**Product**
A ducted, rim-driven electric thruster for workboats, ferries and day boats. It has no hub or shaft line, so its middle stays open. We sell it from our catalogue to boatbuilders and yards, who bolt it on themselves.

**Why**
Weed and mooring line stop ordinary propellers. Our customers have no diver and no dry dock at hand.

**Targets**
- Power: 22 kW from a 96 V battery.
- Static thrust: at least 3,000 N, held continuously.
- Astern: at least 60% of the ahead thrust.
- Clear opening in the middle: at least 45 mm.
- Duct: at most 500 mm across and 300 mm long.
- Mass: at most 75 kg without cables, for a yard's small hoist.
- Salt water, always submerged, down to 5 m; IP68.
- Winding never above 85 °C.
- After a strike by driftwood: repair in the boatyard with hand tools.

**Must fit**
- Our bracket: six M10 bolts from above, in two rows 108 mm apart along the flow, at 25 mm pitch across it.
- The bracket's cable tube, 75 mm bore, centred between the bolts. Everything above the bolting face goes inside it.
- Our controller, which stays in the boat: three phases, up to 39 V each. It needs no position sensor and reads a PT1000.

**Volume and cost**
- 120 a year.
- Works cost: at most €6,000 each.

**Shop and suppliers**
We mill, turn, weld, wind coils, pot and paint. Foundries, moulders, press shops, sheet cutters, forges, extruders, platers and printing bureaus deliver within a few weeks.

## Design

### What 3,000 N asks of the bore

Thrust costs least power when it comes from much water moved slowly. For a duct, thrust³ = jet power² × 4 × density × bore area. I expect 190 N m of continuous torque at about 857 rpm, which is 17 kW. If six tenths of that reach the jet, a 260 mm bore gives 2.8 kN and misses. A 328 mm bore gives 3.3 kN.

Motor, magnets and walls need 61 mm of radius around the bore, so 328 mm becomes a 450 mm duct. The 500 mm limit would allow a 378 mm bore, but mass grows with it, and water drag on the rim rises with about the fourth power of its radius. I stay at 328 mm.

At the quay's peak I expect 205 N m at 890 rpm: 19 kW at the blades for 22 kW from the battery, and 3.6 kN. That 3.6 kN is the load for all structure. Under way the inflow unloads the blades, so the rotor may reach 1,200 rpm at constant power.

### A ring motor in 61 mm of radius

The torque with drag is about 217 N m. Over a 60 mm core at 189 mm radius that is 217 / (2π × 0.189² × 0.06) = 16 kPa of shear, which is modest for a water-cooled motor.

Thirty-two NdFeB magnets, 6 mm thick, face 36 wound teeth across 4 mm. Those 4 mm hold 0.5 mm of potting, 1 mm of glass wrap, 1.5 mm of water and 1 mm of resin over the teeth. Four rolled steel arcs, 8 mm thick, close the flux behind the magnets. They are split under pole centres, where no flux runs round the ring.

Each phase has four parallel groups of 9, 8 and 9 turns. I estimate 36 V a phase at 1,200 rpm. One more turn in each coil would give 40 V, over the controller's 39 V. At an estimated 0.89 N m/A, the continuous 190 N m plus 12 N m of drag take about 228 A. The 26 turns of a group are 4.6 m of 5.1 mm² copper, so twelve groups at 57 A lose about 0.74 kW when warm. Resin and housing carry this into the sea.

At 1,200 rpm each 85 g magnet pulls outward with 247 N. The 1 mm glass wrap holds all of them at about 21 MPa, or 54 MPa if the steel arcs come off their glue as well. Such a band breaks at roughly 1,000 MPa when new, which leaves room for ageing in water.

### Bearings at 24 m/s

The rim's journals are 377 mm across and run at 23.7 m/s. Rolling bearings would need grease and a shaft seal of that size and speed, which is more than a plain nitrile lip seal stands. So the bearings run in the sea water.

Each rotor end carries a hard-faced 316 ring with a journal and a thrust face. It runs on twelve phenolic laminate segments. Radial play is 0.45 mm, so a rotor resting on its journal still has 1.05 mm of water gap. End float is 1 mm.

The thrust face has twenty lands with ramps on both sides, so it works ahead and astern. I estimate that it floats 3 kN on 6 µm of water at 900 rpm. The duct must therefore take at least 0.6 kN of the peak thrust. This needs a test; if the duct takes less, the thrust face needs more area.

### Five blades that come out singly

One cast ring of blades would have fewer screws, but a log would then cost the customer the whole ring. Separate blades are smaller castings, and each lifts out alone because its foot has parallel sides.

At 3.6 kN the water leaves at 6.4 m/s, or 0.43 m per turn at 890 rpm. A pitch of 680 mm then meets the flow at about 12° at 115 mm radius. The outline is symmetric, to keep thrust astern. The tips end on a 54 mm circle.

Milling 600 twisted blades a year from solid would eat the cost target. Investment casting in A356 gives the shape directly and leaves only holes to drill. A strike bends this alloy rather than snapping it.

### Hanging the pod from its crown

Thrust acts 264.5 mm under the bracket: 3,600 × 0.2645 = 952 N m. Over rows 108 mm apart this is 2.9 kN per M10.

The housing is 6061-T6 tube with a 14 mm wall. A milled socket is welded on its crown, because a bolted joint would need a gasket round the cable port. Even if the two flank seams carried everything at 4 mm depth, they would see about 30 MPa, while 6061 beside a weld yields at roughly 115 MPa. Fatigue isn't shown: the thrust reverses with every change from ahead to astern, so the seam's life has to be calculated before release. Welding comes before the finish boring, so distortion is cut away.

With the weld alone, a crack from driftwood could drop 61.5 kg on someone changing a blade. So four M6 safety screws run from inside the housing into the socket, in holes drilled after welding. The pod's 603 N puts 151 N on each, and an A4-70 screw of this size yields at about 9 kN. The core covers their heads, so they can't back out. They are reckoned for the weight, not for thrust: a pod with a cracked weld must not run. A yard can't mend it with hand tools, and the heat of welding would spoil the resin behind the seam.

Below hangs a boss with a zinc anode, which is changed from outside.

### Duct ends, and why aluminium

The two end rings are estimated at 13 kg in aluminium. In bronze they would weigh about 43 kg and take the pod past 75 kg. They are sand cast in A356, with the flow surfaces left as cast and the seats, pilots and holes milled. Between them and the housing lie two milled mounting rings that hold the bearing segments.

Aluminium in salt water needs coatings and the anode. The anode has no contact with the rotor, so PET shims, fabric strips, plastic screws and sealant keep the stainless bearing rings off the rotor's aluminium. Running thrust presses the loaded ring onto the rotor and leaves the other free, so plastic screws should do. How much preload they keep as they creep has to be tested.

### Making the small pieces

- Core: 120 sheets per pod are 14,400 a year, which pays for a stamping tool.
- Bus bars and terminal links: laser-cut copper, the links bent. The cable posts on them are turned.
- Nameplate in 316, magnet cages and ring shims in PET: laser cut, the first two also bent.
- Combs that space the bars: 2,160 a year, moulded in PBT-GF30.
- Terminal block: 120 a year, printed in PA12.
- Rotor housing, lower boss, anode and bearing segments: milled.
- Bearing rings: sand cast, milled, ground and hard-faced.
- Bought: magnets, glands, connector, O-ring, sensor, screws, resin and winding wire.

### Copper kept dry

Three 70 mm² cables enter through M20 glands in a turned spigot, 72 mm across, which fits the bracket's tube. They carry 228 A, and 245 A at peak, against about 250 A for three in a bundle. The margin is thin, so their temperature inside the bracket's tube has to be worked out; if it is too high, they need more copper and larger glands.

Each cable is soldered into a post on a link, and each link is bolted to its bus bar. Epoxy then fills the housing, port and neck. Bare bars and links lie at least 4.5 mm behind the wetted bore. A PT1000 on a coil head leaves by the same neck, through a plug and a small connector.

### Building it, and opening it again

1. Weld socket and housing, bore, coat, put in the safety screws, and fit the lower boss.
2. Put in the terminals with their cables.
3. Slide in the wound core from the rear to its shoulder, tighten three nuts from the front, test the insulation, and cast.
4. Fit the spigot.
5. Fit the front mounting ring. Lower the rotor with a jack-screw fixture, because the magnets pull sideways with an estimated 2 kN. Fit the rear ring.
6. Screw in the blades, then add the end rings and the anode.

For a new blade, the yard takes off the inlet ring's 16 screws and the blade's four. New bearing segments need the fixture, whose jack screws turn with hand tools, and must be lapped flat together on their mounting ring. A yard can't lap them, so we stock spare mounting rings with their twelve segments already lapped. Before release we must also have a fixture to lend, which the model below still lacks. Its frame has to be worked out: bolted to the housing's rear face, it must guide the rotor over 180 mm against the magnets' 2 kN.

### Check against the brief

- **Weed and mooring line:** to be tested; there is no hub for them to wrap round.
- **22 kW at 96 V:** to be tested. At the quay it takes the peak torque; from about 960 rpm it lies within the continuous 190 N m.
- **3,000 N continuous:** estimated 3.3 kN, to be tested.
- **60% astern:** estimated 70%, to be tested.
- **45 mm opening:** met, 54 mm.
- **500 × 300 mm:** met for the duct, 450 × 265 mm. With socket and lower boss the pod hangs 531.5 mm below the bracket.
- **75 kg:** estimated 61.5 kg, to be weighed.
- **5 m, IP68:** to be tested.
- **Salt water:** to be tested. The rotor relies on its coatings and insulation.
- **85 °C:** to be tested; the PT1000 lets the controller cut back.
- **Yard repair:** met for blades, missed for a cracked socket weld, and missed for bearing segments until there is a fixture to lend. For the weld, either the socket must be bolted on and sealed, or the buyer must agree to an exchange pod; I have no answer yet.
- **Bracket and tube:** met, six M10 threads at 25 mm pitch in rows 108 mm apart, and 72 mm in the 75 mm bore.
- **Controller:** to be tested; an estimated 36 V a phase leaves only 3 V, and 0.89 N m/A would even mean 0.89 × 125.7 / 3 = 37 V. The voltage under load has to be calculated first; above 39 V, the coils must lose turns.
- **€6,000:** not costed, which must be done before release. Cast blades and end rings, sheet copper and small bearing segments serve it.

Two weak spots stay open. Running dry destroys the bearings, so the controller must stop a rotor that turns without water; whether ours can is still to be asked. A burnt winding can't be repaired, because it is cast in. The buyer has yet to say whether replacing the whole stator is acceptable.

design.py (build123d, millimetres) builds the pieces and their assembly, and ends with product, the parts list, where each made piece names the folder of its shop programs. Its other words: bodies: what moves as one, the first standing still; joins: how the copies of a body hold; joints: a tree, each at 0 in the pose drawn; flexible: thin and springy; cables: drawn only; order: each copy with the way it comes from, and how far; show: about six seconds of the product at work; stands: false if it is held, hung or bolted down; mounted: what a wall, door or bench holds; in_place: wound, tied or threaded where it sits; carries: the load of its use; yearly: how many are made in a year; spec: the ratings, loads, sizes and flows of such a product; drives: what moves each axis. Part 1 of 2:

FILE: design.py
"""Hubless rim-driven pod, 22 kW at 96 V. Round pieces are built about Z, with +Z toward the inlet and +Y up."""

from functools import cache
from math import acos, atan2, cos, degrees, hypot, pi, radians, sin, sqrt, tan

from build123d import *


# ---- Standard parts
PITCH = {4: 0.7, 5: 0.8, 6: 1.0, 8: 1.25, 10: 1.5}  # ISO metric coarse
TAP_DRILL = {4: 3.3, 5: 4.2, 6: 5.0, 8: 6.8, 10: 8.5}
CLEARANCE = {4: 4.5, 5: 5.5, 6: 6.6, 8: 9.0}
KEY = {4: 2.5, 5: 3, 6: 4, 8: 5}  # hexagon keys of DIN 7991 and ISO 7380
RIM = {4: 0.3, 5: 0.3, 6: 0.3, 8: 0.4}  # straight rim of a DIN 7991 head
DRILL_POINT = 0.3  # of the diameter, at 118 degrees
SINK = 0.2  # countersunk heads lie this far under the face
LEAD = 0.5  # lead-in and edge chamfer
BOND = 0.1  # bond line

# ---- Stator housing
OUTER_R = 225
HOUSING_HALF = 71
SEAT_R = 211  # bore for the core and for the mounting rings' registers
SHOULDER_R = 209.5  # stops the core
REGISTER_DEPTH = 5
RING_SCREWS, RING_SCREW_R, RING_THREAD = 16, 217, 13  # DIN 7991 M6x25
PORT_W, PORT_FRONT, PORT_REAR, PORT_CORNER = 56, 57, -28, 6.5  # cable port in the crown
KEY_R, KEY_Z, KEY_W = 212, 60, 3  # the casting shrinks onto the flanks of these grooves, which stop the water
SADDLE_SCREW_ANGLE, SADDLE_SCREW_Z, SADDLE_THREAD = 10, 20, 19  # M8x30 from inside, for the lower boss
SAFETY_SCREW_ANGLE, SAFETY_THREAD = 10.4, 14  # M6x25 from inside, between port and weld bevel; they hold the pod if the socket's weld fails
SADDLE_SINK, RING_SINK = 1, 0.8  # core and end rings lie over these heads, and also clear the taller ones of ISO 10642

# ---- Mounting socket, lower boss, anode and nameplate
OVAL_L, OVAL_W, NOSE_R = 170, 110, 40
NOSE_Y = OVAL_L / 2 - NOSE_R
FLANK_R = ((OVAL_W / 2) ** 2 + NOSE_Y**2 - NOSE_R**2) / (OVAL_W - 2 * NOSE_R)
FLANK_X = FLANK_R - OVAL_W / 2
FLANGE_H = 264.5  # above the axis
MOUNT_PITCH, MOUNT_ROW, MOUNT_THREAD, MOUNT_CHAMFER = 25, 54, 18, 12  # six M10 for the boat's bracket
WELD_LEG, WELD_ROUND = 3, 2.5  # bead round the socket's foot
BEVEL_H, BEVEL_ARC, BEVEL_ANGLE = 227, 68, 45  # weld bevel along each flank; its top lies level, above the axis
END_BEVEL, END_BEVEL_ARC, END_BEVEL_ANGLE = 5, 14, 60  # weld bevel in each end of the housing, under the socket
BEVEL_CLEAR, BEVEL_REACH = 0.5, 10  # run-outs of both bevels: their centre outside the wall, and their greatest radius
CHAMBER_H = 237  # roof of the lead chamber above the axis
NECK_D, NECK_BORE, NECK_H = 60.9, 50, 32
NECK_FOOT_D, NECK_FOOT_H = 62.9, 18.5
NECK_FLAT, NECK_CORNER, SIDE_THREAD = 17, 11, 9.5  # leaves metal behind the side screw, so that its hole stays blind
NECK_GROOVE_D, NECK_GROOVE_W, NECK_GROOVE_Z, NECK_CORD = 56.2, 4, 24, 3  # for an O-ring 55x3
BOSS_H, BOSS_ROUND = 267, 4  # below the axis
ANODE_L, ANODE_W, ANODE_T, ANODE_SCREW_Y = 110, 50, 12, 30
ANODE_PLAY, ANODE_RECESS, ANODE_THREAD = 1, 13, 12
PLATE_L, PLATE_W, PLATE_T, PLATE_H, PLATE_SCREW_S, PLATE_THREAD = 88, 25, 1, 243, 32, 7

# ---- Cable spigot and its fittings
SPIGOT_D, SPIGOT_H = 72, 72
SPIGOT_BORE, SPIGOT_ROOF = 61, 11
MOUTH_D, MOUTH_H, MOUTH_RAMP = 63, 19, 20  # the side hole passes the O-ring in this wider mouth; a ramp then squeezes the ring
SIDE_SCREW_H, SIDE_SINK = 15.5, 0.6  # the whole rim of its head lies under the round
GLANDS = [(-20, -3), (0, 20), (20, -3)]  # U, V, W
GLAND_THREAD, GLAND_PITCH, GLAND_STUB = 20, 1.5, 12  # M20x1.5
GLAND_AF, GLAND_HEX_H, GLAND_NECK_D, GLAND_NECK_H, GLAND_D, GLAND_H, GLAND_DOME = 24, 4.5, 23, 12, 28, 29, 7
CONNECTOR_AT = (0, -22)
CONNECTOR_THREAD, CONNECTOR_PITCH, CONNECTOR_STUB = 12, 1, 12  # M12x1
CONNECTOR_BASE_D, CONNECTOR_BASE_H, CONNECTOR_D, CONNECTOR_H = 20, 6, 17, 26
CAP_WALL, CAP_H, CAP_GRIP = 1.5, 35, 0.3
CABLE_D, CABLE_ENDS, CABLE_LEAN = 14, (52, 43, 48), 14  # 70 mm2, 125 C; heights of the free ends above the spigot, and their lean
LEAD_D, LEAD_X, LEAD_Z = 2, 8.5, 13  # sensor lead, and where it rises through the neck
PLUG_W, PLUG_T, PLUG_H, SOCKET_H, SOCKET_SUNK = 6, 4.5, 5, 8, 4  # its socket stands in the top of the casting
LOOP_AT, LOOP_R, LOOP_START, LOOP_TURNS, LOOP_BEND = (-2, -12), 8.5, -40, 2, 6  # slack of the connector's pigtail, for 100 mm of lift

# ---- Stator
TEETH, STACK, LAMINATION_T = 36, 60, 0.5
LAMINATIONS, SLOT_PITCH = round(STACK / LAMINATION_T), 360 / TEETH
CORE_R, YOKE_R, TOOTH_R = SEAT_R - BOND, 204.4, 191
TOOTH_W, SHOE_W, SHOE_Y = 14, 26, 192.5
LINER_T = 0.25
COIL_Y, COIL_H, COIL_BUILD = 193, 10.5, 8.5
COIL_END = STACK / 2 + LINER_T + COIL_BUILD
TAIL_D, TAIL_R, TAIL_HOLE, TAIL_NOTCH, JUMPER = 3.2, 198.5, 3.5, 6, 5
BUS_IN_R, BUS_OUT_R, BUS_T, BUS_Z, BUS_PITCH, BUS_ARC, BUS_END = 194.5, 207.5, 2, 41, 4, 302, 7.5
COMBS, COMB_T, COMB_IN_R, COMB_PRONG, COMB_PLAY = 9, 3, 200.5, 6, 0.1  # on each end of the core
STUD_D, STUD_L, STUD_Y, NUT_AF, NUT_H = 6, 12, 200.5, 10, 5.2  # self-clinching studs and nuts M6
LINK_W, LINK_T, LINK_BEND_R, LINK_FOOT, LINK_H, LINK_X = 13, 3, 3, 194.5, 214, 17
LINK_NEAR, LINK_FAR = 50, 60  # from the leg to the two holes for a post
POST_D, POST_H, POST_BORE, POST_FLOOR, PEG_D, PEG_HOLE = 15, 18, 11.5, 3, 5.7, 6
BLOCK_FOOT, BLOCK_WALL, BLOCK_PLAY, BLOCK_WINDOW = 212, 2, 0.2, (11, 37)  # resin and sensor lead pass through the window
SENSOR_W, SENSOR_H = 5, 5
CASTING_R, CASTING_HALF = 190, 66

# ---- Rotor
BORE_R = 164
ROTOR_IN_R, ROTOR_R, ROTOR_HALF = 170, 188.5, 63.5
CHANNEL_R, CHANNEL_HALF, WRAP_R = 172.8, 32.5, 187.5
STEP_R, STEP_Z = 185, 53.5  # under the bearing ring's skirt; the wrap runs from step to step
STRIP_R, STRIP_W, STRIP_T, STRIP_Z, STRIP_PLAY, STRIP_GAP = 184, 4, 1.55, 57, 0.2, 0.6  # guide strip to ISO 10766; gap in degrees
SHIM_T = 0.5
IRON_ARCS, IRON_T, IRON_GAP = 4, 8, 0.3  # split under pole centres; gap in degrees
IRON_R, IRON_HALF = CHANNEL_R + BOND, CHANNEL_HALF - 2 * BOND
POLES, MAGNET_ARC, MAGNET_T = 32, 9.75, 6  # north and south outward in turn
MAGNET_R = IRON_R + IRON_T + BOND
CAGE_T, CAGE_PLAY = 3, 0.15

# ---- Water-lubricated bearings
RUNNER_IN_R, RUNNER_T, RUNNER_FIT = 171.7, 12, 0.05
RUNNER_Z, RUNNER_SEAT_R, RUNNER_SKIRT = ROTOR_HALF + SHIM_T, STRIP_R + STRIP_T + RUNNER_FIT, ROTOR_HALF - STEP_Z
RUNNER_SCREWS, RUNNER_SCREW_R, RUNNER_CBORE, RUNNER_CBORE_DEPTH, RUNNER_THREAD = 10, 177.5, 9, 7, 12
# Twenty lands with a ramp on each side float 3 kN on 6 um of water at 900 rpm, ahead and astern; the ramps lie in the hard face, so that wear leaves them.
LANDS, RAMP_L, RAMP_DEPTH, PUMP_GROOVE_W, PUMP_GROOVE_DEPTH = 20, 17, 0.05, 10, 0.8
SEGMENTS, SEGMENT_T, SEGMENT_H, SEGMENT_IN_R, SEGMENT_GAP = 12, 4, 14, 172, 0.4
SEGMENT_LEAD, SEGMENT_BEVEL = 1, 3
SEGMENT_SCREW_R, SEGMENT_SCREW_ANGLE, SEGMENT_CBORE, SEGMENT_SEAT = 195.5, 9, 7.5, 7.2
JOURNAL_PLAY = 0.45
JOURNAL_R, POCKET_R = ROTOR_R + JOURNAL_PLAY, 201

# ---- Mounting rings, inlet and outlet
RING_R, END_R, RING_T, RING_EDGE = OUTER_R - 0.4, OUTER_R - 0.2, 15, 0.3  # the mounting rings slide in under socket and boss
RING_BORE_R, RING_POCKET_Z, REGISTER_H, REGISTER_FIT = SEGMENT_IN_R, 9.5, 4, 0.05
NOZZLE_SCREWS, NOZZLE_SCREW_R, NOZZLE_CBORE = 16, 211, 10.5
NOZZLE_SEAT, TIP_RELIEF = 11, 8  # DIN 912 M6x30; its tip ends in a relief between register and housing
NOZZLE_LAND, INLET_LAND_Z, OUTLET_LAND_Z = 1, 31, 29.5  # takes the feather edge off each counterbore
THROAT_R, LIP_R, LIP_L, LIP_ROUND = 167, 170.4, 19, 1
PILOT_L, PILOT_LEAD, PILOT_FIT = 6.5, 1, 0.1  # the pilot also backs the lip's root, where the cast bell mouth draws close to it
PILOT_R = RING_BORE_R - PILOT_FIT
INLET_L, INLET_NOSE_R = 36, 209
OUTLET_FLARE_R, OUTLET_FLARE_Z = 170, -2
OUTLET_BACK_R, OUTLET_TAIL_R = 60, 6

# ---- Blades
BLADES, BLADE_CLOCK = 5, 24.7
FOOT_HALF, FOOT_ROUND, FOOT_GAP, FOOT_LAND = 65, 4, 0.2, 0.7
FOOT_HALF_W = (BORE_R + FOOT_LAND) * sin(radians(180 / BLADES - FOOT_GAP / 2))  # parallel sides, so that one blade lifts out alone
BLADE_SCREW_ANGLE, BLADE_SCREW_Z = 31, 39
BLADE_THREAD = 12
DOWEL_D, DOWEL_L, DOWEL_Z, DOWEL_PROUD, DOWEL_PLAY = 4, 10, 46, 2.7, 0.2  # off centre, so that no blade fits back to front
BLADE_WAY = [(0, -10, 0), (0, 0, 95), (36, -34, 25), (0, 0, 11), (0, 7, 5), (0, 0, 80)]  # off its dowel, forward, and round its neighbour's edge
BLADE_PITCH, BLADE_EDGE, ROOT_ROUND = 680, 2, 3
# Sections square to the blade's centre line: distance from the axis, half width across the duct, arch of the front face
BLADE_ROWS = [(27, 7, 0.5), (28, 12, 1.5), (30, 18, 3), (34, 25.5, 5), (40, 34, 7), (48, 42.5, 8.5), (59, 51.5, 10),
              (73, 59.5, 11), (90, 66, 11.5), (108, 71, 12), (128, 76, 12), (148, 80, 12), (170, 83, 12)]

AXIS_H = BOSS_H
SPIGOT_TOP = FLANGE_H + SPIGOT_H
BUS_FACES = [BUS_Z + k * BUS_PITCH for k in (2, 0, 1)]  # rear faces of the bus bars U, V, W
# Terminal links U, V, W: across the port, middle of the leg, and reach to the post
LINKS = [(x, z + BUS_T + LINK_T / 2, reach) for x, z, reach in zip((-LINK_X, 0, LINK_X), BUS_FACES, (LINK_NEAR, LINK_FAR, LINK_NEAR))]


def polar(r, angle):
    return r * cos(radians(angle)), r * sin(radians(angle))


def around(count, start=0.0):
    return [Rot(0, 0, start + k * 360 / count) for k in range(count)]


def section(*points):
    """A closed (r, z) outline to revolve about Z."""
    with BuildSketch(Plane.XZ) as outline:
        Polygon(*points, align=None)
    return outline.sketch


def band(r0, r1, z0, z1):
    return section((r0, z0), (r1, z0), (r1, z1), (r0, z1))


def drilled_depth(size, thread):
    return thread + 2 * PITCH[size]


@cache
def tapped(size, thread):
    """A blind tapped hole that goes down from z = 0."""
    with BuildPart(mode=Mode.PRIVATE) as hole:
        Cylinder(size / 2, 2 * thread)
        Cylinder(TAP_DRILL[size] / 2, drilled_depth(size, thread), align=(Align.CENTER, Align.CENTER, Align.MAX))
        split(bisect_by=Plane.XY.offset(1), keep=Keep.BOTTOM)
    return hole.part


@cache
def blind(d, depth):
    """A plain hole that goes down from z = 0 and ends in the drill's point."""
    with BuildPart(mode=Mode.PRIVATE) as hole:
        revolve(section((0, 1), (d / 2, 1), (d / 2, -depth), (0, -depth - DRILL_POINT * d)), Axis.Z)
    return hole.part


def countersink_d(size, sink=SINK):
    return 2 * (size + RIM[size] + sink)


@cache
def countersunk(size, depth, sink=SINK):
    """A clearance hole with a 90 degree seat for a DIN 7991 head, going down from z = 0."""
    mouth, bore = countersink_d(size, sink) / 2, CLEARANCE[size] / 2
    with BuildPart(mode=Mode.PRIVATE) as hole:
        revolve(section((0, 1), (mouth + 1, 1), (bore, bore - mouth), (bore, -depth), (0, -depth)), Axis.Z)
    return hole.part


def radial(r, angle, z, inward=True):
    """A place on a cylinder about Z, its own z pointing to the axis or away from it."""
    return Rot(0, 0, angle) * Pos(r, 0, z) * Rot(0, -90 if inward else 90, 0)


def saddle_screws(r, side):
    return [radial(r, side + a, z) for a in (-SADDLE_SCREW_ANGLE, SADDLE_SCREW_ANGLE) for z in (-SADDLE_SCREW_Z, SADDLE_SCREW_Z)]


def safety_screws(r):
    return [radial(r, 90 + a, z) for a in (-SAFETY_SCREW_ANGLE, SAFETY_SCREW_ANGLE) for z in (-SADDLE_SCREW_Z, SADDLE_SCREW_Z)]


UPRIGHT = Rot(90, 0, 0)  # turns the round pieces' frame so that its Y points up
RING_HOLES = [turn * Pos(RING_SCREW_R, 0) for turn in around(RING_SCREWS, 180 / RING_SCREWS)]
NOZZLE_HOLES = [turn * Pos(NOZZLE_SCREW_R, 0) for turn in around(NOZZLE_SCREWS)]
RUNNER_HOLES = [turn * Pos(RUNNER_SCREW_R, 0) for turn in around(RUNNER_SCREWS)]
SEGMENT_PLACES = around(SEGMENTS)
SEGMENT_HOLES = [Rot(0, 0, a) * Pos(SEGMENT_SCREW_R, 0) for a in (-SEGMENT_SCREW_ANGLE, SEGMENT_SCREW_ANGLE)]
BOTH_ENDS = [Rot(0, 0, 0), Rot(0, 180, 0)]
MOUNT_HOLES = [(k * MOUNT_PITCH, y) for y in (-MOUNT_ROW, MOUNT_ROW) for k in (-1, 0, 1)]
PLATE_HOLES = [Pos(FLANK_X, 0, PLATE_H) * radial(FLANK_R, 180 + degrees(s / FLANK_R), 0, inward=False) for s in (-PLATE_SCREW_S, PLATE_SCREW_S)]
BLADE_PLACES = around(BLADES)


def blade_screws(r):
    return [radial(r, 90 + a, z) for a in (-BLADE_SCREW_ANGLE, BLADE_SCREW_ANGLE) for z in (-BLADE_SCREW_Z, BLADE_SCREW_Z)]


def dowel(r, inward=True):
    return radial(r, 90, DOWEL_Z, inward)


def oval(grow=0):
    """Plan of the socket and the boss: two flank arcs and two nose arcs."""
    x, y = polar(NOSE_R + grow, degrees(atan2(NOSE_Y, FLANK_X)))
    y += NOSE_Y
    with BuildSketch() as plan:
        with BuildLine():
            for s in (1, -1):
                ThreePointArc((s * x, -s * y), (s * (OVAL_W / 2 + grow), 0), (s * x, s * y))
                ThreePointArc((s * x, s * y), (0, s * (OVAL_L / 2 + grow)), (-s * x, s * y))
        make_face()
    return plan.sketch


def port(plane, inset=0):
    """The cable port on a plane whose y runs toward the outlet."""
    with BuildSketch(plane) as plan:
        with Locations((0, -(PORT_FRONT + PORT_REAR) / 2)):
            RectangleRounded(PORT_W - 2 * inset, PORT_FRONT - PORT_REAR - 2 * inset, PORT_CORNER - inset)
    return plan.sketch


def neck_bore(plane):
    """The cables' way up the neck, on a plane whose y runs toward the outlet."""
    with BuildSketch(plane) as plan:
        Circle(NECK_BORE / 2)
        with Locations((0, -NECK_FLAT)):
            Rectangle(NECK_BORE, NECK_BORE, align=(Align.CENTER, Align.MAX), mode=Mode.SUBTRACT)
        fillet(plan.vertices().group_by(Axis.Y)[0], NECK_CORNER)
    return plan.sketch


def crown(height):
    """A level plane above the axis, in the round pieces' frame."""
    return Plane((0, height, 0), x_dir=(1, 0, 0), z_dir=(0, 1, 0))


def bevel(r, arc, angle):
    """A weld bevel with round run-outs in a wall about Z. Its middle lies on +X; it leaves the wall at z = 0 and deepens downward at the angle."""
    middle, outside, slope = r + BEVEL_CLEAR, BEVEL_CLEAR / 2, tan(radians(angle))
    foot, top = (BEVEL_CLEAR - BEVEL_REACH) / slope, outside / slope
    flank = section((middle - BEVEL_REACH, foot), (middle, foot), (middle, top), (r + outside, top))
    with BuildPart(mode=Mode.PRIVATE) as vee:
        add(arc_piece(flank, arc))
        for side in (-1, 1):
            revolve(flank.rotate(Axis.Z, side * arc / 2), Axis((*polar(middle, side * arc / 2), 0), (0, 0, -side)), 90)
    return vee.part


def flank_bevel():
    return Pos(FLANK_X, 0, BEVEL_H) * Rot(0, 0, 180) * bevel(FLANK_R, BEVEL_ARC, BEVEL_ANGLE)


def end_bevel():
    return Pos(0, 0, HOUSING_HALF - END_BEVEL) * Rot(0, 0, 90) * Rot(180, 0, 0) * bevel(OUTER_R, END_BEVEL_ARC, END_BEVEL_ANGLE)


# ---------------------------------------------------------------- Housing and what stands on it
def make_stator_housing():
    h, c, ledge = HOUSING_HALF, LEAD, HOUSING_HALF - REGISTER_DEPTH
    with BuildPart() as housing:
        revolve(section((SEAT_R + c, -h), (OUTER_R - c, -h), (OUTER_R, c - h), (OUTER_R, h - c), (OUTER_R - c, h), (SEAT_R + c, h),
                        (SEAT_R, h - c), (SEAT_R, ledge), (SHOULDER_R, ledge), (SHOULDER_R, STACK / 2), (SEAT_R, STACK / 2), (SEAT_R, c - h)), Axis.Z)
        for end in BOTH_ENDS:
            revolve(end * band(YOKE_R, KEY_R, KEY_Z, KEY_Z + KEY_W), Axis.Z, mode=Mode.SUBTRACT)
        extrude(port(crown(YOKE_R)), OUTER_R, mode=Mode.SUBTRACT)
        add([end * end_bevel() for end in BOTH_ENDS], mode=Mode.SUBTRACT)
        with Locations(*[end * Pos(0, 0, h) * hole for end in BOTH_ENDS for hole in RING_HOLES]):
            add(tapped(6, RING_THREAD), mode=Mode.SUBTRACT)
        with Locations(*[end * Pos(0, 0, h) * hole for end in BOTH_ENDS for hole in NOZZLE_HOLES]):
            Cylinder(TIP_RELIEF / 2, 2 * REGISTER_DEPTH, mode=Mode.SUBTRACT)
        with Locations(*saddle_screws(SEAT_R, 270)):
            add(countersunk(8, 20, SADDLE_SINK), mode=Mode.SUBTRACT)
        with Locations(*safety_screws(SEAT_R)):
            add(countersunk(6, 20, SADDLE_SINK), mode=Mode.SUBTRACT)
    return housing.part


def make_mounting_socket():
    """Stands on the rotor axis, which runs along Y."""
    neck, step, groove = FLANGE_H + NECK_H, FLANGE_H + NECK_FOOT_H, FLANGE_H + NECK_GROOVE_Z
    with BuildPart() as socket:
        extrude(oval(), FLANGE_H)
        chamfer(socket.edges().group_by(Axis.Z)[-1], LEAD)
        Cylinder(OUTER_R, 2 * OVAL_L, rotation=(90, 0, 0), mode=Mode.SUBTRACT)
        add([turn * flank_bevel() for turn in around(2)], mode=Mode.SUBTRACT)
        revolve(section((0, FLANGE_H), (NECK_FOOT_D / 2, FLANGE_H), (NECK_FOOT_D / 2, step), (NECK_D / 2, step), (NECK_D / 2, neck - 2 * LEAD),
                        (NECK_D / 2 - 2 * LEAD, neck), (0, neck)), Axis.Z)
        revolve(band(NECK_GROOVE_D / 2, NECK_D, groove, groove + NECK_GROOVE_W), Axis.Z, mode=Mode.SUBTRACT)
        extrude(port(Plane.XY), CHAMBER_H, mode=Mode.SUBTRACT)
        extrude(neck_bore(Plane.XY), neck, mode=Mode.SUBTRACT)
        with Locations(*[(x, y, FLANGE_H) for x, y in MOUNT_HOLES]):
            add(tapped(10, MOUNT_THREAD), mode=Mode.SUBTRACT)
            CounterSinkHole(TAP_DRILL[10] / 2, MOUNT_CHAMFER / 2, MOUNT_THREAD, 90)
        with Locations(*PLATE_HOLES):
            add(tapped(4, PLATE_THREAD), mode=Mode.SUBTRACT)
        with Locations(*[UPRIGHT * hole for hole in safety_screws(OUTER_R)]):
            add(tapped(6, SAFETY_THREAD), mode=Mode.SUBTRACT)
        with Locations(radial(NECK_FOOT_D / 2, 270, FLANGE_H + SIDE_SCREW_H, inward=False)):
            add(tapped(5, SIDE_THREAD), mode=Mode.SUBTRACT)
    return socket.part


def make_weld_bead():
    """Along one flank of the socket, in the socket's frame: the bevel filled flush, and a fillet at its foot."""
    with BuildPart(mode=Mode.PRIVATE) as fill:
        extrude(oval(), FLANGE_H)
        add(flank_bevel(), mode=Mode.INTERSECT)
    with BuildPart() as bead:
        Cylinder(OUTER_R + WELD_LEG, 2 * OVAL_L, rotation=(90, 0, 0))
        extrude(oval(WELD_LEG), FLANGE_H, mode=Mode.INTERSECT)
        fillet([edge for edge in bead.edges() if edge.bounding_box().min.Z > YOKE_R], WELD_ROUND)
        extrude(oval(), FLANGE_H, mode=Mode.SUBTRACT)
        add(fill.part)
        Cylinder(OUTER_R, 2 * OVAL_L, rotation=(90, 0, 0), mode=Mode.SUBTRACT)
        Box(OVAL_W, 2 * (HOUSING_HALF - LEAD), 2 * FLANGE_H, align=(Align.MAX, Align.CENTER, Align.CENTER), mode=Mode.INTERSECT)
    return bead.part


def make_end_weld_bead():
    """Fills the bevel in one end of the housing, flush with its face."""
    with BuildPart() as bead:
        Cylinder(OUTER_R, 2 * HOUSING_HALF)
        add(end_bevel(), mode=Mode.INTERSECT)
    return bead.part


def make_lower_boss():
    """Built like the socket, and hung upside down; the anode lies in its face."""
    with BuildPart() as boss:
        extrude(oval(), BOSS_H)
        fillet(boss.edges().group_by(Axis.Z)[-1], BOSS_ROUND)
        Cylinder(OUTER_R, 2 * OVAL_L, rotation=(90, 0, 0), mode=Mode.SUBTRACT)
        with BuildSketch(Plane.XY.offset(BOSS_H)):  # anode recess
            SlotOverall(ANODE_L + 2 * ANODE_PLAY, ANODE_W + 2 * ANODE_PLAY, rotation=90)
        extrude(amount=-ANODE_RECESS, mode=Mode.SUBTRACT)
        with Locations(*[(0, y, BOSS_H - ANODE_RECESS) for y in (-ANODE_SCREW_Y, ANODE_SCREW_Y)]):
            add(tapped(6, ANODE_THREAD), mode=Mode.SUBTRACT)
        with Locations(*[UPRIGHT * hole for hole in saddle_screws(OUTER_R, 90)]):
            add(tapped(8, SADDLE_THREAD), mode=Mode.SUBTRACT)
    return boss.part


def make_anode():
    with BuildPart() as anode:
        with BuildSketch():
            SlotOverall(ANODE_L, ANODE_W, rotation=90)
        extrude(amount=ANODE_T)
        chamfer(anode.edges().group_by(Axis.Z)[-1], 2 * LEAD)
        with Locations(*[(0, y, ANODE_T) for y in (-ANODE_SCREW_Y, ANODE_SCREW_Y)]):
            add(countersunk(6, ANODE_T), mode=Mode.SUBTRACT)
    return anode.part


def make_nameplate():
    """Rolled to the socket's flank; its middle lies on +X."""
    straight, sheet = degrees((PLATE_L - PLATE_W) / FLANK_R), band(FLANK_R, FLANK_R + PLATE_T, -PLATE_W, PLATE_W)
    with BuildPart() as plate:
        add(arc_piece(band(FLANK_R - 2 * PLATE_T, FLANK_R + 2 * PLATE_T, -PLATE_W / 2, PLATE_W / 2), straight))
        with Locations(radial(FLANK_R, -straight / 2, 0), radial(FLANK_R, straight / 2, 0)):
            Cylinder(PLATE_W / 2, 6 * PLATE_T)
        revolve(sheet, Axis.Z, mode=Mode.INTERSECT)
        with Locations(*[radial(FLANK_R, degrees(s / FLANK_R), 0) for s in (-PLATE_SCREW_S, PLATE_SCREW_S)]):
            Cylinder(CLEARANCE[4] / 2, 4 * PLATE_T, mode=Mode.SUBTRACT)
    return plate.part


def make_cable_spigot():
    r, bore, mouth, roof, c = SPIGOT_D / 2, SPIGOT_BORE / 2, MOUTH_D / 2, SPIGOT_H - SPIGOT_ROOF, LEAD
    with BuildPart() as spigot:
        revolve(section((mouth + 2 * c, 0), (r - c, 0), (r, c), (r, SPIGOT_H - c), (r - c, SPIGOT_H), (0, SPIGOT_H), (0, roof), (bore, roof),
                        (bore, MOUTH_H + (mouth - bore) / tan(radians(MOUTH_RAMP))), (mouth, MOUTH_H), (mouth, 2 * c)), Axis.Z)
        with Locations(*[(x, y, SPIGOT_H) for x, y in GLANDS]):
            Hole(GLAND_THREAD / 2, SPIGOT_ROOF)
        with Locations((*CONNECTOR_AT, SPIGOT_H)):
            Hole(CONNECTOR_THREAD / 2, SPIGOT_ROOF)
        with Locations(radial(r, 270, SIDE_SCREW_H, inward=False)):
            add(countersunk(5, 10, SIDE_SINK), mode=Mode.SUBTRACT)
    return spigot.part


# ---------------------------------------------------------------- Stator
def slot_corners():
    """One side of a tooth that stands on +Y, from its tip to the yoke."""
    return [(SHOE_W / 2, sqrt(TOOTH_R**2 - (SHOE_W / 2) ** 2)), (SHOE_W / 2, SHOE_Y), (TOOTH_W / 2, SHOE_Y), (TOOTH_W / 2, sqrt(YOKE_R**2 - (TOOTH_W / 2) ** 2))]


def core_outline(outer):
    side = slot_corners()
    with BuildSketch(mode=Mode.PRIVATE) as tooth:
        Polygon(*side[:3], (TOOTH_W / 2, YOKE_R), (-TOOTH_W / 2, YOKE_R), *[(-x, y) for x, y in side[2::-1]], align=None)
    with BuildSketch(mode=Mode.PRIVATE) as core:
        Circle(outer)
        Circle(YOKE_R, mode=Mode.SUBTRACT)
        with PolarLocations(0, TEETH):
            add(tooth.sketch)
        Circle(TOOTH_R, mode=Mode.SUBTRACT)
    return core.sketch


def make_lamination():
    with BuildPart() as lamination:
        extrude(core_outline(CORE_R), LAMINATION_T)
    return lamination.part


@cache
def make_tooth_liner():
    with BuildPart(mode=Mode.PRIVATE) as liner:
        with BuildSketch(crown(COIL_Y)):
            Rectangle(TOOTH_W + 2 * LINER_T, STACK + 2 * LINER_T)
            Rectangle(TOOTH_W, STACK, mode=Mode.SUBTRACT)
        extrude(amount=COIL_H)
    return liner.part


@cache
def make_coil_group(hollow=True):
    """Three coils of 9, 8 and 9 turns, wound in one run on neighbouring teeth, the middle one reversed; a sleeved tail to each end."""
    step, wide, long = SLOT_PITCH, TOOTH_W + 2 * LINER_T, STACK + 2 * LINER_T
    with BuildPart(mode=Mode.PRIVATE) as coil:
        with BuildSketch(crown(COIL_Y)):
            RectangleRounded(wide + 2 * COIL_BUILD, long + 2 * COIL_BUILD, COIL_BUILD)
            if hollow:
                Rectangle(wide, long, mode=Mode.SUBTRACT)
        extrude(amount=COIL_H)
    with BuildPart(mode=Mode.PRIVATE) as group:
        with Locations(*[Rot(0, 0, k * step) for k in (-1, 0, 1)]):
            add(coil.part)
        with Locations(*[Rot(0, 0, s * step / 2) * Pos(0, COIL_Y + COIL_H / 2, s * (STACK - JUMPER) / 2) for s in (-1, 1)]):
            Box(JUMPER, TAIL_D, TAIL_D)
        for turn, start, end in ((step, STACK / 2 + 1, max(BUS_FACES) + BUS_T + 1), (-step, -STACK / 2 - 1, -BUS_Z - BUS_T - 1)):
            with Locations(Rot(0, 0, turn) * Pos(0, TAIL_R, (start + end) / 2)):
                Cylinder((TAIL_D if hollow else TAIL_HOLE) / 2, abs(end - start))
    return group.part


COIL_ANGLES = [(3 * k + 0.5) * SLOT_PITCH for k in range(TEETH // 3)]  # from the crown; phases U, V, W in turn
PHASE_TAILS, STAR_TAILS = [a + SLOT_PITCH for a in COIL_ANGLES], [a - SLOT_PITCH for a in COIL_ANGLES]


def bus_outline(own, others=()):
    """A flat ring with a hole for each of its own tails, and a notch where another phase's tail passes."""
    with BuildSketch(mode=Mode.PRIVATE) as ring:
        Circle(BUS_OUT_R)
        Circle(BUS_IN_R, mode=Mode.SUBTRACT)
        with Locations(*[Rot(0, 0, a) * Pos(0, TAIL_R) for a in own]):
            Circle(TAIL_HOLE / 2, mode=Mode.SUBTRACT)
        for a in sorted(set(others) - set(own)):
            with Locations(Rot(0, 0, a) * Pos(0, TAIL_R - TAIL_NOTCH / 2)):
                SlotCenterToCenter(TAIL_NOTCH, TAIL_NOTCH, rotation=90, mode=Mode.SUBTRACT)
    return ring.sketch


@cache
def make_phase_ring():
    """Phase V, next to the coils."""
    with BuildPart(mode=Mode.PRIVATE) as ring:
        extrude(bus_outline(PHASE_TAILS[1::3], PHASE_TAILS), BUS_T)
        with Locations((0, STUD_Y)):
            Cylinder(STUD_D / 2, 4 * BUS_T, mode=Mode.SUBTRACT)
    return ring.part


@cache
def make_phase_arc():
    """Phase U, and turned over phase W. They are open at the crown, so that all three studs face the housing's end."""
    end, far = BUS_END - LINK_X, 2 * BUS_OUT_R
    with BuildPart(mode=Mode.PRIVATE) as arc:
        with BuildSketch():
            add(bus_outline(PHASE_TAILS[::3], PHASE_TAILS))
            Polygon((end, 0), (0, 0), polar(far, 90 + BUS_ARC), (end, far), align=None, mode=Mode.SUBTRACT)
        extrude(amount=BUS_T)
        with Locations((-LINK_X, STUD_Y)):
            Cylinder(STUD_D / 2, 4 * BUS_T, mode=Mode.SUBTRACT)
    return arc.part


@cache
def make_star_ring():
    with BuildPart(mode=Mode.PRIVATE) as ring:
        extrude(bus_outline(STAR_TAILS), BUS_T)
    return ring.part


@cache
def make_ring_comb():
    """Its prong plugs into a slot under the yoke; its slots hold the bus bars apart, and its back keeps them off the housing."""
    foot, top, back, yoke = STACK / 2, max(BUS_FACES) + BUS_PITCH, SHOULDER_R - COMB_PLAY, YOKE_R - COMB_PLAY
    with BuildPart(mode=Mode.PRIVATE) as comb:
        with BuildSketch(Plane.YZ):
            Polygon((COMB_IN_R, foot - COMB_PRONG), (yoke - 2 * LEAD, foot - COMB_PRONG), (yoke, foot - COMB_PRONG + 2 * LEAD), (yoke, foot), (back, foot),
                    (back, top - 2 * LEAD), (back - 2 * LEAD, top), (COMB_IN_R, top), align=None)
            with Locations(*[(BUS_OUT_R + COMB_PLAY, z + BUS_T / 2) for z in BUS_FACES]):
                Rectangle(BUS_OUT_R - BUS_IN_R, BUS_T + 2 * COMB_PLAY, align=(Align.MAX, Align.CENTER), mode=Mode.SUBTRACT)
        extrude(amount=COMB_T / 2, both=True)
    return comb.part


@cache
def make_terminal_link():
    """The leg hangs at z = 0 on its stud; the arm reaches back over the core."""
    t, r, end = LINK_T, LINK_BEND_R, -LINK_FAR - POST_D / 2
    with BuildPart(mode=Mode.PRIVATE) as link:
        with BuildSketch(Plane.YZ) as side:
            Polygon((LINK_FOOT, -t / 2), (LINK_H, -t / 2), (LINK_H, end), (LINK_H + t, end), (LINK_H + t, t / 2), (LINK_FOOT, t / 2), align=None)
            fillet(side.vertices().sort_by_distance((LINK_H, -t / 2, 0))[0], r)
            fillet(side.vertices().sort_by_distance((LINK_H + t, t / 2, 0))[0], r + t)
        extrude(amount=LINK_W / 2, both=True)
        with Locations(*[crown(LINK_H).location * Pos(0, reach) for reach in (LINK_NEAR, LINK_FAR)]):
            Cylinder(PEG_HOLE / 2, 4 * t, mode=Mode.SUBTRACT)
        with Locations((0, STUD_Y)):
            Cylinder(CLEARANCE[STUD_D] / 2, 4 * t, mode=Mode.SUBTRACT)
    return link.part


@cache
def make_terminal_post():
    """Solder cup for a 70 mm2 conductor."""
    r, bore, peg, c = POST_D / 2, POST_BORE / 2, PEG_D / 2, LEAD
    with BuildPart(mode=Mode.PRIVATE) as post:
        revolve(section((0, -LINK_T), (peg - c, -LINK_T), (peg, c - LINK_T), (peg, 0), (r, 0), (r, POST_H), (bore, POST_H), (bore, POST_FLOOR), (0, POST_FLOOR)), Axis.Z)
    return post.part


LINK_PLACES = [Pos(x, 0, z) for x, z, _ in LINKS]
POST_PLACES = [Pos(x, 0, z - reach) * crown(LINK_H + LINK_T).location for x, z, reach in LINKS]


@cache
def make_terminal_block():
    """Lines the port and stops against the chamber's roof. The links lie under its web, between its ribs, and the posts stand in its holes."""
    web, (rear, front) = LINK_H + LINK_T, BLOCK_WINDOW
    with BuildPart(mode=Mode.PRIVATE) as block:
        extrude(port(crown(web), 2 * BLOCK_PLAY), BLOCK_WALL)
        with Locations(*[(x, web, (PORT_FRONT + PORT_REAR) / 2) for x in (-LINK_X / 2, LINK_X / 2)]):
            Box(LINK_X - LINK_W - 2 * BLOCK_PLAY, web - BLOCK_FOOT, PORT_FRONT - PORT_REAR - BLOCK_WALL, align=(Align.CENTER, Align.MAX, Align.CENTER))
        with Locations((0, web, (rear + front) / 2)):
            Box(PORT_W, CHAMBER_H - BLOCK_FOOT, front - rear, mode=Mode.SUBTRACT)
        with BuildSketch(crown(BLOCK_FOOT)):
            add(port(Plane.XY, BLOCK_PLAY))
            add(port(Plane.XY, BLOCK_PLAY + BLOCK_WALL), mode=Mode.SUBTRACT)
        extrude(amount=CHAMBER_H - BLOCK_FOOT)
        chamfer(block.faces().sort_by(Axis.Y)[-1].outer_wire().edges(), 2 * LEAD)
        with Locations(*POST_PLACES):
            Cylinder(POST_D / 2 + BLOCK_PLAY, 2 * (web - BLOCK_FOOT), mode=Mode.SUBTRACT)
    return block.part


@cache
def make_sensor():
    with BuildPart(mode=Mode.PRIVATE) as sensor:
        Box(SENSOR_W, SENSOR_H, SENSOR_W, align=(Align.CENTER, Align.MIN, Align.CENTER))
    return sensor.part


CORE = Rot(0, 0, SLOT_PITCH / 2)  # a slot lies under the crown
COIL_PLACES = [Rot(0, 0, a) for a in COIL_ANGLES]
PHASE_RING_PLACE, STAR_RING_PLACE = Pos(0, 0, BUS_FACES[1]), Pos(0, 0, -BUS_Z - BUS_T)
PHASE_ARC_PLACES = [Pos(0, 0, BUS_FACES[0]), Pos(0, 0, BUS_FACES[2] + BUS_T) * Rot(0, 180, 0)]
COMB_PLACES = [end * turn for end in BOTH_ENDS for turn in around(COMBS, 180 / COMBS)]
STUD_PLACES = [Pos(x, STUD_Y, z - LINK_T / 2 - BUS_T) for x, z, _ in LINKS]
NUT_PLACES = [Pos(x, STUD_Y, z + LINK_T / 2) for x, z, _ in LINKS]
SENSOR_Z, LEAD_START = (STACK / 2 + LINER_T + COIL_END) / 2, COIL_Y + COIL_H + SENSOR_H
SENSOR_PLACE = CORE.inverse() * Pos(LEAD_X - LEAD_START * sin(radians(SLOT_PITCH / 2)), COIL_Y + COIL_H, SENSOR_Z)
SOCKET_FOOT = FLANGE_H + NECK_H - SOCKET_SUNK
LEAD_BEND_R = (SENSOR_Z - LEAD_Z) * 0.6
LEAD_TURN = acos(1 - (SENSOR_Z - LEAD_Z) / LEAD_BEND_R / 2)
LEAD_RISE = LEAD_BEND_R * sin(LEAD_TURN)


def make_stator_casting():
    """Epoxy, cast round a bore plug that is dressed with glass cloth; it fills the housing, the port, the chamber and the neck."""
    h, top = CASTING_HALF, FLANGE_H + NECK_H
    with BuildPart() as casting:
        revolve(section((CASTING_R, -h), (SEAT_R, -h), (SEAT_R, STACK / 2), (SHOULDER_R, STACK / 2), (SHOULDER_R, h), (CASTING_R, h)), Axis.Z)
        for end in BOTH_ENDS:
            revolve(end * band(YOKE_R, KEY_R, KEY_Z, KEY_Z + KEY_W), Axis.Z)
        extrude(port(crown(YOKE_R)), CHAMBER_H - YOKE_R)
        extrude(neck_bore(crown(CHAMBER_H)), top - CHAMBER_H)
        add(make_terminal_block(), mode=Mode.SUBTRACT)
        with Locations(*POST_PLACES):  # the posts and the cables above them
            Cylinder(POST_D / 2, POST_H, align=(Align.CENTER, Align.CENTER, Align.MIN), mode=Mode.SUBTRACT)
            Cylinder(CABLE_D / 2, top, align=(Align.CENTER, Align.CENTER, Align.MIN), mode=Mode.SUBTRACT)
            Cylinder(PEG_HOLE / 2, LINK_T, align=(Align.CENTER, Align.CENTER, Align.MAX), mode=Mode.SUBTRACT)
        with BuildLine(Plane.YZ.offset(LEAD_X)) as way:  # the resin clings to the sensor lead; its way is drawn wider
            first = TangentArc((LEAD_START, SENSOR_Z), (LEAD_START + LEAD_RISE, (SENSOR_Z + LEAD_Z) / 2), tangent=(1, 0))
            TangentArc(first @ 1, (LEAD_START + 2 * LEAD_RISE, LEAD_Z), tangent=first % 1)
            Line((LEAD_START + 2 * LEAD_RISE, LEAD_Z), (top + 1, LEAD_Z))
        with BuildSketch(crown(LEAD_START)):
            with Locations((LEAD_X, -SENSOR_Z)):
                Circle(LEAD_D / 2 + LEAD)
        sweep(path=way.wire(), mode=Mode.SUBTRACT)
        with Locations((LEAD_X, SOCKET_FOOT, LEAD_Z)):
            Box(PLUG_W, SOCKET_H, PLUG_T, align=(Align.CENTER, Align.MIN, Align.CENTER), mode=Mode.SUBTRACT)
        add([*[place * make_terminal_link() for place in LINK_PLACES], SENSOR_PLACE * make_sensor()], mode=Mode.SUBTRACT)
        add([PHASE_RING_PLACE * make_phase_ring(), *[place * make_phase_arc() for place in PHASE_ARC_PLACES], STAR_RING_PLACE * make_star_ring()], mode=Mode.SUBTRACT)
        with Locations(*STUD_PLACES):
            Cylinder(CLEARANCE[STUD_D] / 2, STUD_L, align=(Align.CENTER, Align.CENTER, Align.MIN), mode=Mode.SUBTRACT)
        with Locations(*NUT_PLACES):
            Cylinder(NUT_AF * 0.6, NUT_H, align=(Align.CENTER, Align.CENTER, Align.MIN), mode=Mode.SUBTRACT)
        add([place * make_ring_comb() for place in COMB_PLACES], mode=Mode.SUBTRACT)
        extrude(CORE * Pos(0, 0, -STACK / 2) * core_outline(SEAT_R), STACK, mode=Mode.SUBTRACT)
        add([place * make_coil_group(hollow=False) for place in COIL_PLACES], mode=Mode.SUBTRACT)
    return casting.solids().sort_by(SortBy.VOLUME)[-1]


# ---------------------------------------------------------------- Rotor
def make_rotor_housing():
    """All its holes are blind, so that no water gets under the wrap."""
    c, groove = LEAD, STRIP_Z + STRIP_W + STRIP_PLAY
    half = [(CHANNEL_R, CHANNEL_HALF), (WRAP_R, CHANNEL_HALF), (WRAP_R, STEP_Z), (STEP_R, STEP_Z), (STEP_R, STRIP_Z), (STRIP_R, STRIP_Z), (STRIP_R, groove),
            (STEP_R, groove), (STEP_R, ROTOR_HALF - c), (STEP_R - c, ROTOR_HALF), (ROTOR_IN_R + c, ROTOR_HALF), (ROTOR_IN_R, ROTOR_HALF - c)]
    with BuildPart() as rotor:
        revolve(section(*half, *[(r, -z) for r, z in half[::-1]]), Axis.Z)
        with Locations(*[place * hole for place in BLADE_PLACES for hole in blade_screws(ROTOR_IN_R)]):
            add(tapped(6, BLADE_THREAD), mode=Mode.SUBTRACT)
        with Locations(*[place * dowel(ROTOR_IN_R) for place in BLADE_PLACES]):
            add(blind(DOWEL_D, DOWEL_L - DOWEL_PROUD + DOWEL_PLAY), mode=Mode.SUBTRACT)
        with Locations(*[end * Pos(0, 0, ROTOR_HALF) * hole for end in BOTH_ENDS for hole in RUNNER_HOLES]):
            add(tapped(5, RUNNER_THREAD), mode=Mode.SUBTRACT)
    return rotor.part


def arc_piece(outline, angle):
    """An outline revolved through an angle, with its middle on +X."""
    with BuildPart(mode=Mode.PRIVATE) as piece:
        revolve(outline.rotate(Axis.Z, -angle / 2), Axis.Z, angle)
    return piece.part


def make_back_iron():
    return arc_piece(band(IRON_R, IRON_R + IRON_T, -IRON_HALF, IRON_HALF), 360 / IRON_ARCS - IRON_GAP)


@cache
def make_magnet():
    return arc_piece(band(MAGNET_R, MAGNET_R + MAGNET_T, -STACK / 2, STACK / 2), MAGNET_ARC)


def make_magnet_cage():
    """A ladder on the back iron that holds eight magnets at their pitch; four close the ring."""
    play, windows = degrees(CAGE_PLAY / MAGNET_R), POLES // IRON_ARCS
    window = arc_piece(band(IRON_R, ROTOR_R, -STACK / 2 - CAGE_PLAY, STACK / 2 + CAGE_PLAY), MAGNET_ARC + 2 * play)
    with BuildPart() as cage:
        add(arc_piece(band(MAGNET_R, MAGNET_R + CAGE_T, -IRON_HALF, IRON_HALF), 360 / IRON_ARCS - play))
        with Locations(*[Rot(0, 0, (k - (windows - 1) / 2) * 360 / POLES) for k in range(windows)]):
            add(window, mode=Mode.SUBTRACT)
    return cage.part


def make_rotor_potting():
    """Closes over the magnets; what runs into the gaps under them is left out"""
    with BuildPart() as potting:
        revolve(band(MAGNET_R + CAGE_T, WRAP_R, -CHANNEL_HALF, CHANNEL_HALF), Axis.Z)
        with PolarLocations(0, POLES):
            add(make_magnet(), mode=Mode.SUBTRACT)
    return potting.part


def make_rotor_wrap():
    """Its edges end in the sealant under the bearing rings."""
    with BuildPart() as wrap:
        revolve(band(WRAP_R, ROTOR_R, -STEP_Z, STEP_Z), Axis.Z)
    return wrap.part


def make_guide_strip():
    return arc_piece(band(STRIP_R, STRIP_R + STRIP_T, 0, STRIP_W), 360 - STRIP_GAP)


def make_ring_shim():
    with BuildPart() as shim:
        with BuildSketch():
            Circle(STEP_R)
            Circle(RUNNER_IN_R, mode=Mode.SUBTRACT)
            with Locations(*RUNNER_HOLES):
                Circle(CLEARANCE[5] / 2, mode=Mode.SUBTRACT)
        extrude(amount=SHIM_T)
    return shim.part


def make_bearing_ring():
    """Journal outside, thrust face on top; z = 0 lies on the shim. Its screws lie in the floors of the water grooves, clear of lands and ramps."""
    c, skirt, seat, floor = LEAD, -RUNNER_SKIRT, RUNNER_SEAT_R, PUMP_GROOVE_W / 2
    edge = floor + PUMP_GROOVE_DEPTH - RAMP_DEPTH
    side = [(floor, -PUMP_GROOVE_DEPTH), (edge, -RAMP_DEPTH), (edge + RAMP_L, 0), (edge + RAMP_L, 1)]
    with BuildPart(mode=Mode.PRIVATE) as groove:
        with BuildSketch(Plane.YZ.offset(BORE_R)):
            Polygon(*side, *[(-y, z) for y, z in side[::-1]], align=None)
        extrude(amount=POCKET_R - BORE_R)
    with BuildPart() as ring:
        revolve(section((RUNNER_IN_R, 0), (seat, 0), (seat, skirt + 2 * c), (seat + 2 * c, skirt), (ROTOR_R, skirt), (ROTOR_R, RUNNER_T - c),
                        (ROTOR_R - c, RUNNER_T), (RUNNER_IN_R, RUNNER_T)), Axis.Z)
        with Locations(*[Pos(0, 0, RUNNER_T) * turn for turn in around(LANDS)]):
            add(groove.part, mode=Mode.SUBTRACT)
        with Locations(*[Pos(0, 0, RUNNER_T) * hole for hole in RUNNER_HOLES]):
            CounterBoreHole(CLEARANCE[5] / 2, RUNNER_CBORE / 2, RUNNER_CBORE_DEPTH, RUNNER_T)
    return ring.part


def helicoid(x, y):
    """Height of the blade's flat back: a screw surface of constant pitch."""
    return BLADE_PITCH * atan2(x, y) / (2 * pi)


def blade_section(y, half, arch):
    """A flat back and an arched front, joined by round edges; the arch is measured square to the screw surface."""
    points = []
    for k in range(12, 36):
        u, side = sin(k * pi / 12), cos(k * pi / 12)
        x = half * sin(u * pi / 2) * 0.35 + half * u * 0.65
        steep = hypot(1, BLADE_PITCH / (2 * pi * hypot(x, y)))
        body = arch * (1 - (x / half) ** 2) * (side < 0)
        points.append((x, y, helicoid(x, y) + steep * (body - side * BLADE_EDGE / 2 * (2 - side**2))))
    return Face(Wire([Edge.make_spline(points, periodic=True, parameters=list(range(25)))]))

@cache
def blade_blank():
    """Blade and foot as cast; the middle of the foot lies on +Y."""
    half_angle = 180 / BLADES - FOOT_GAP / 2
    with BuildSketch(Plane.YZ, mode=Mode.PRIVATE) as foot:
        with Locations(((BORE_R + ROTOR_IN_R) / 2, 0)):
            Rectangle(ROTOR_IN_R - BORE_R, 2 * FOOT_HALF)
        fillet(foot.vertices().group_by(Axis.X)[0], FOOT_ROUND)
    with BuildPart(mode=Mode.PRIVATE) as blade:
        loft([blade_section(*row) for row in BLADE_ROWS])
        Cylinder((BORE_R + ROTOR_IN_R) / 2, 4 * FOOT_HALF, rotation=(0, 0, -90), mode=Mode.INTERSECT)
        add(arc_piece(foot.sketch, 2 * half_angle))
        fillet(blade.edges().filter_by(GeomType.BSPLINE).sort_by(SortBy.LENGTH)[-1], ROOT_ROUND)
        Box(2 * FOOT_HALF_W, 4 * ROTOR_IN_R, 4 * FOOT_HALF, mode=Mode.INTERSECT)
    return blade.part


def make_blade():
    with BuildPart() as blade:
        add(blade_blank())
        with Locations(*blade_screws(BORE_R)):
            add(countersunk(6, 10), mode=Mode.SUBTRACT)
        with Locations(dowel(ROTOR_IN_R, inward=False)):
            add(blind(DOWEL_D + DOWEL_PLAY, DOWEL_PROUD + DOWEL_PLAY), mode=Mode.SUBTRACT)
    return blade.part


# ---------------------------------------------------------------- Ends of the duct
def make_mounting_ring():
    """z = 0 lies on the housing; the register points down, and the segments lie in its bore."""
    c, register = LEAD, SEAT_R - REGISTER_FIT
    with BuildPart() as ring:
        revolve(section((POCKET_R + c, -REGISTER_H), (register - c, -REGISTER_H), (register, c - REGISTER_H), (register, 0), (RING_R - c, 0), (RING_R, c),
                        (RING_R, RING_T - RING_EDGE), (RING_R - RING_EDGE, RING_T), (RING_BORE_R + c, RING_T), (RING_BORE_R, RING_T - c), (RING_BORE_R, RING_POCKET_Z),
                        (POCKET_R, RING_POCKET_Z), (POCKET_R, c - REGISTER_H)), Axis.Z)
        with Locations(*[Pos(0, 0, RING_T) * hole for hole in RING_HOLES]):
            add(countersunk(6, RING_T, RING_SINK), mode=Mode.SUBTRACT)
        with Locations(*NOZZLE_HOLES):
            Cylinder(6 / 2, RING_T, align=(Align.CENTER, Align.CENTER, Align.MIN), mode=Mode.SUBTRACT)
            Cylinder(TIP_RELIEF / 2, REGISTER_H, align=(Align.CENTER, Align.CENTER, Align.MAX), mode=Mode.SUBTRACT)
        with Locations(*[Pos(0, 0, RING_T) * turn * hole for turn in SEGMENT_PLACES for hole in SEGMENT_HOLES]):
            Hole(4 / 2, RING_T - RING_POCKET_Z)
    return ring.part


def make_bearing_segment():
    """An unbroken thrust pad on z = 0, and a journal wall that holds the screws; the bevelled ends of two neighbours make a water groove."""
    angle, c = 360 / SEGMENTS - SEGMENT_GAP, SEGMENT_LEAD
    with BuildPart() as segment:
        add(arc_piece(section((SEGMENT_IN_R, 0), (POCKET_R, 0), (POCKET_R, SEGMENT_H), (JOURNAL_R + c, SEGMENT_H), (JOURNAL_R, SEGMENT_H - c),
                              (JOURNAL_R, SEGMENT_T), (SEGMENT_IN_R, SEGMENT_T)), angle))
        with Locations(*[Rot(0, 0, a) * Pos(JOURNAL_R, 0, SEGMENT_T) for a in (-angle / 2, angle / 2)]):
            Box(2 * (JOURNAL_R - SEGMENT_IN_R), c * sqrt(2), c * sqrt(2), rotation=(45, 0, 0), align=(Align.MAX, Align.CENTER, Align.CENTER), mode=Mode.SUBTRACT)
            Box(SEGMENT_BEVEL * sqrt(2), SEGMENT_BEVEL * sqrt(2), SEGMENT_H, rotation=(0, 0, 45), align=(Align.CENTER, Align.CENTER, Align.MIN), mode=Mode.SUBTRACT)
        with Locations(*[Pos(0, 0, SEGMENT_H) * hole for hole in SEGMENT_HOLES]):
            CounterBoreHole(CLEARANCE[4] / 2, SEGMENT_CBORE / 2, SEGMENT_H - SEGMENT_SEAT, SEGMENT_H)
    return segment.part


def lip_points():
    """From the seat's outer edge over the pilot that centres an end ring in its mounting ring, and round the lip that covers the bearing."""
    return [(END_R, 0), (PILOT_R, 0), (PILOT_R, PILOT_LEAD - PILOT_L), (PILOT_R - PILOT_LEAD, -PILOT_L), (LIP_R, -PILOT_L),
            (LIP_R, LEAD - LIP_L), (LIP_R - LEAD, -LIP_L), (THROAT_R + LIP_ROUND, -LIP_L)]


def inlet_profile():
    throat = LIP_ROUND - LIP_L
    with BuildSketch(mode=Mode.PRIVATE) as profile:
        with BuildLine():
            Polyline(*lip_points())
            RadiusArc(lip_points()[-1], (THROAT_R, throat), LIP_ROUND)
            EllipticalCenterArc((INLET_NOSE_R, throat), INLET_NOSE_R - THROAT_R, INLET_L - throat, start_angle=90, arc_size=90)
            EllipticalCenterArc((INLET_NOSE_R, 0), END_R - INLET_NOSE_R, INLET_L, start_angle=0, arc_size=90)
        make_face()
    return profile.sketch


def outlet_profile():
    flare, back = Vector(THROAT_R + OUTLET_FLARE_R, OUTLET_FLARE_Z), Vector(END_R - OUTLET_BACK_R, 0)
    a, b, span = OUTLET_FLARE_R - OUTLET_TAIL_R, OUTLET_BACK_R - OUTLET_TAIL_R, flare - back
    tail = back + span.normalized().rotate(Axis.Z, degrees(acos((b**2 + span.length**2 - a**2) / (2 * b * span.length)))) * b
    inside, outside = flare + (tail - flare).normalized() * OUTLET_FLARE_R, back + (tail - back).normalized() * OUTLET_BACK_R
    with BuildSketch(mode=Mode.PRIVATE) as profile:
        with BuildLine():
            Polyline(*lip_points())
            RadiusArc(lip_points()[-1], (THROAT_R, LIP_ROUND - LIP_L), LIP_ROUND)
            Line((THROAT_R, LIP_ROUND - LIP_L), (THROAT_R, OUTLET_FLARE_Z))
            RadiusArc((THROAT_R, OUTLET_FLARE_Z), inside, OUTLET_FLARE_R)
            RadiusArc(inside, outside, OUTLET_TAIL_R)
            RadiusArc(outside, (END_R, 0), OUTLET_BACK_R)
        make_face()
    return profile.sketch


def end_ring(profile, land_z):
    with BuildPart() as ring:
        revolve(Plane.XZ * profile, Axis.Z)
        with Locations(*[Pos(0, 0, NOZZLE_SEAT) * hole for hole in NOZZLE_HOLES]):
            Cylinder(CLEARANCE[6] / 2, 2 * NOZZLE_SEAT, mode=Mode.SUBTRACT)
            Cylinder(NOZZLE_CBORE / 2, OUTLET_BACK_R, align=(Align.CENTER, Align.CENTER, Align.MIN), mode=Mode.SUBTRACT)
        with Locations(*[hole * Pos(NOZZLE_LAND, 0, land_z) for hole in NOZZLE_HOLES]):
            Cylinder(NOZZLE_CBORE / 2, OUTLET_BACK_R, align=(Align.CENTER, Align.CENTER, Align.MIN), mode=Mode.SUBTRACT)
    return ring.part


def make_inlet_ring():
    return end_ring(inlet_profile(), INLET_LAND_Z)


def make_outlet_ring():
    return end_ring(outlet_profile(), OUTLET_LAND_Z)


# ---------------------------------------------------------------- Bought parts
def make_countersunk_screw(size, length):
    """DIN 7991."""
    r, tip = size / 2, 0.6 * PITCH[size]
    with BuildPart() as screw:
        revolve(section((0, 0), (size, 0), (size, -RIM[size]), (r, -r - RIM[size]), (r, tip - length), (r - tip, -length), (0, -length)), Axis.Z)
        with BuildSketch():
            RegularPolygon(KEY[size] / 2, 6, major_radius=False)
        extrude(amount=-0.4 * size, mode=Mode.SUBTRACT)
    return screw.part


def make_cap_screw(size, length, head, key):
    """ISO 4762 (DIN 912)."""
    r, tip, edge = size / 2, 0.6 * PITCH[size], size / 10
    with BuildPart() as screw:
        revolve(section((0, size), (head / 2 - edge, size), (head / 2, size - edge), (head / 2, 0), (r, 0), (r, tip - length), (r - tip, -length), (0, -length)), Axis.Z)
        with BuildSketch(Plane.XY.offset(size)):
            RegularPolygon(key / 2, 6, major_radius=False)
        extrude(amount=-0.55 * size, mode=Mode.SUBTRACT)
    return screw.part


def make_button_screw(size=4, length=6, head=7.6, height=2.2):
    """ISO 7380."""
    with BuildPart() as screw:
        with BuildSketch(Plane.XZ):
            with BuildLine():
                Polyline((0.4 * size, height), (0, height), (0, -length), (size / 2, -length), (size / 2, 0), (head / 2, 0), (head / 2, 0.3))
                RadiusArc((0.4 * size, height), (head / 2, 0.3), size)
            make_face()
        revolve(axis=Axis.Z)
        with BuildSketch(Plane.XY.offset(height)):
            RegularPolygon(KEY[size] / 2, 6, major_radius=False)
        extrude(amount=-0.6 * height, mode=Mode.SUBTRACT)
    return screw.part


def make_pin(d, length, start, end):
    """A dowel to ISO 2338 or a self-clinching stud, with the chamfers of its ends."""
    with BuildPart() as pin:
        Cylinder(d / 2, length, align=(Align.CENTER, Align.CENTER, Align.MIN))
        chamfer(pin.edges().sort_by(Axis.Z)[-1], end)
        if start:
            chamfer(pin.edges().sort_by(Axis.Z)[0], start)
    return pin.part


def make_nut():
    """ISO 4032."""
    with BuildPart() as nut:
        with BuildSketch():
            RegularPolygon(NUT_AF / 2, 6, major_radius=False)
            Circle(STUD_D / 2, mode=Mode.SUBTRACT)
        extrude(amount=NUT_H)
    return nut.part


def plug_nose():
    """One corner is cut off as a key."""
    with BuildSketch(mode=Mode.PRIVATE) as nose:
        Rectangle(PLUG_W - 3 * LEAD, PLUG_T - 3 * LEAD)
        chamfer(nose.vertices().sort_by_distance((PLUG_W, PLUG_T, 0))[0], 2 * LEAD)
    return Pos(0, 0, SOCKET_H) * nose.sketch


def make_sensor_socket():
    with BuildPart() as socket:
        Box(PLUG_W, PLUG_T, SOCKET_H, align=(Align.CENTER, Align.CENTER, Align.MIN))
        extrude(plug_nose(), -PLUG_H, mode=Mode.SUBTRACT)
    return socket.part


def make_sensor_plug():
    with BuildPart() as plug:
        with Locations((0, 0, SOCKET_H)):
            Box(PLUG_W, PLUG_T, PLUG_H, align=(Align.CENTER, Align.CENTER, Align.MIN))
        extrude(plug_nose(), -PLUG_H)
    return plug.part


def make_o_ring(bore, cord):
    with BuildPart() as ring:
        Torus((bore + cord) / 2, cord / 2)
    return ring.part
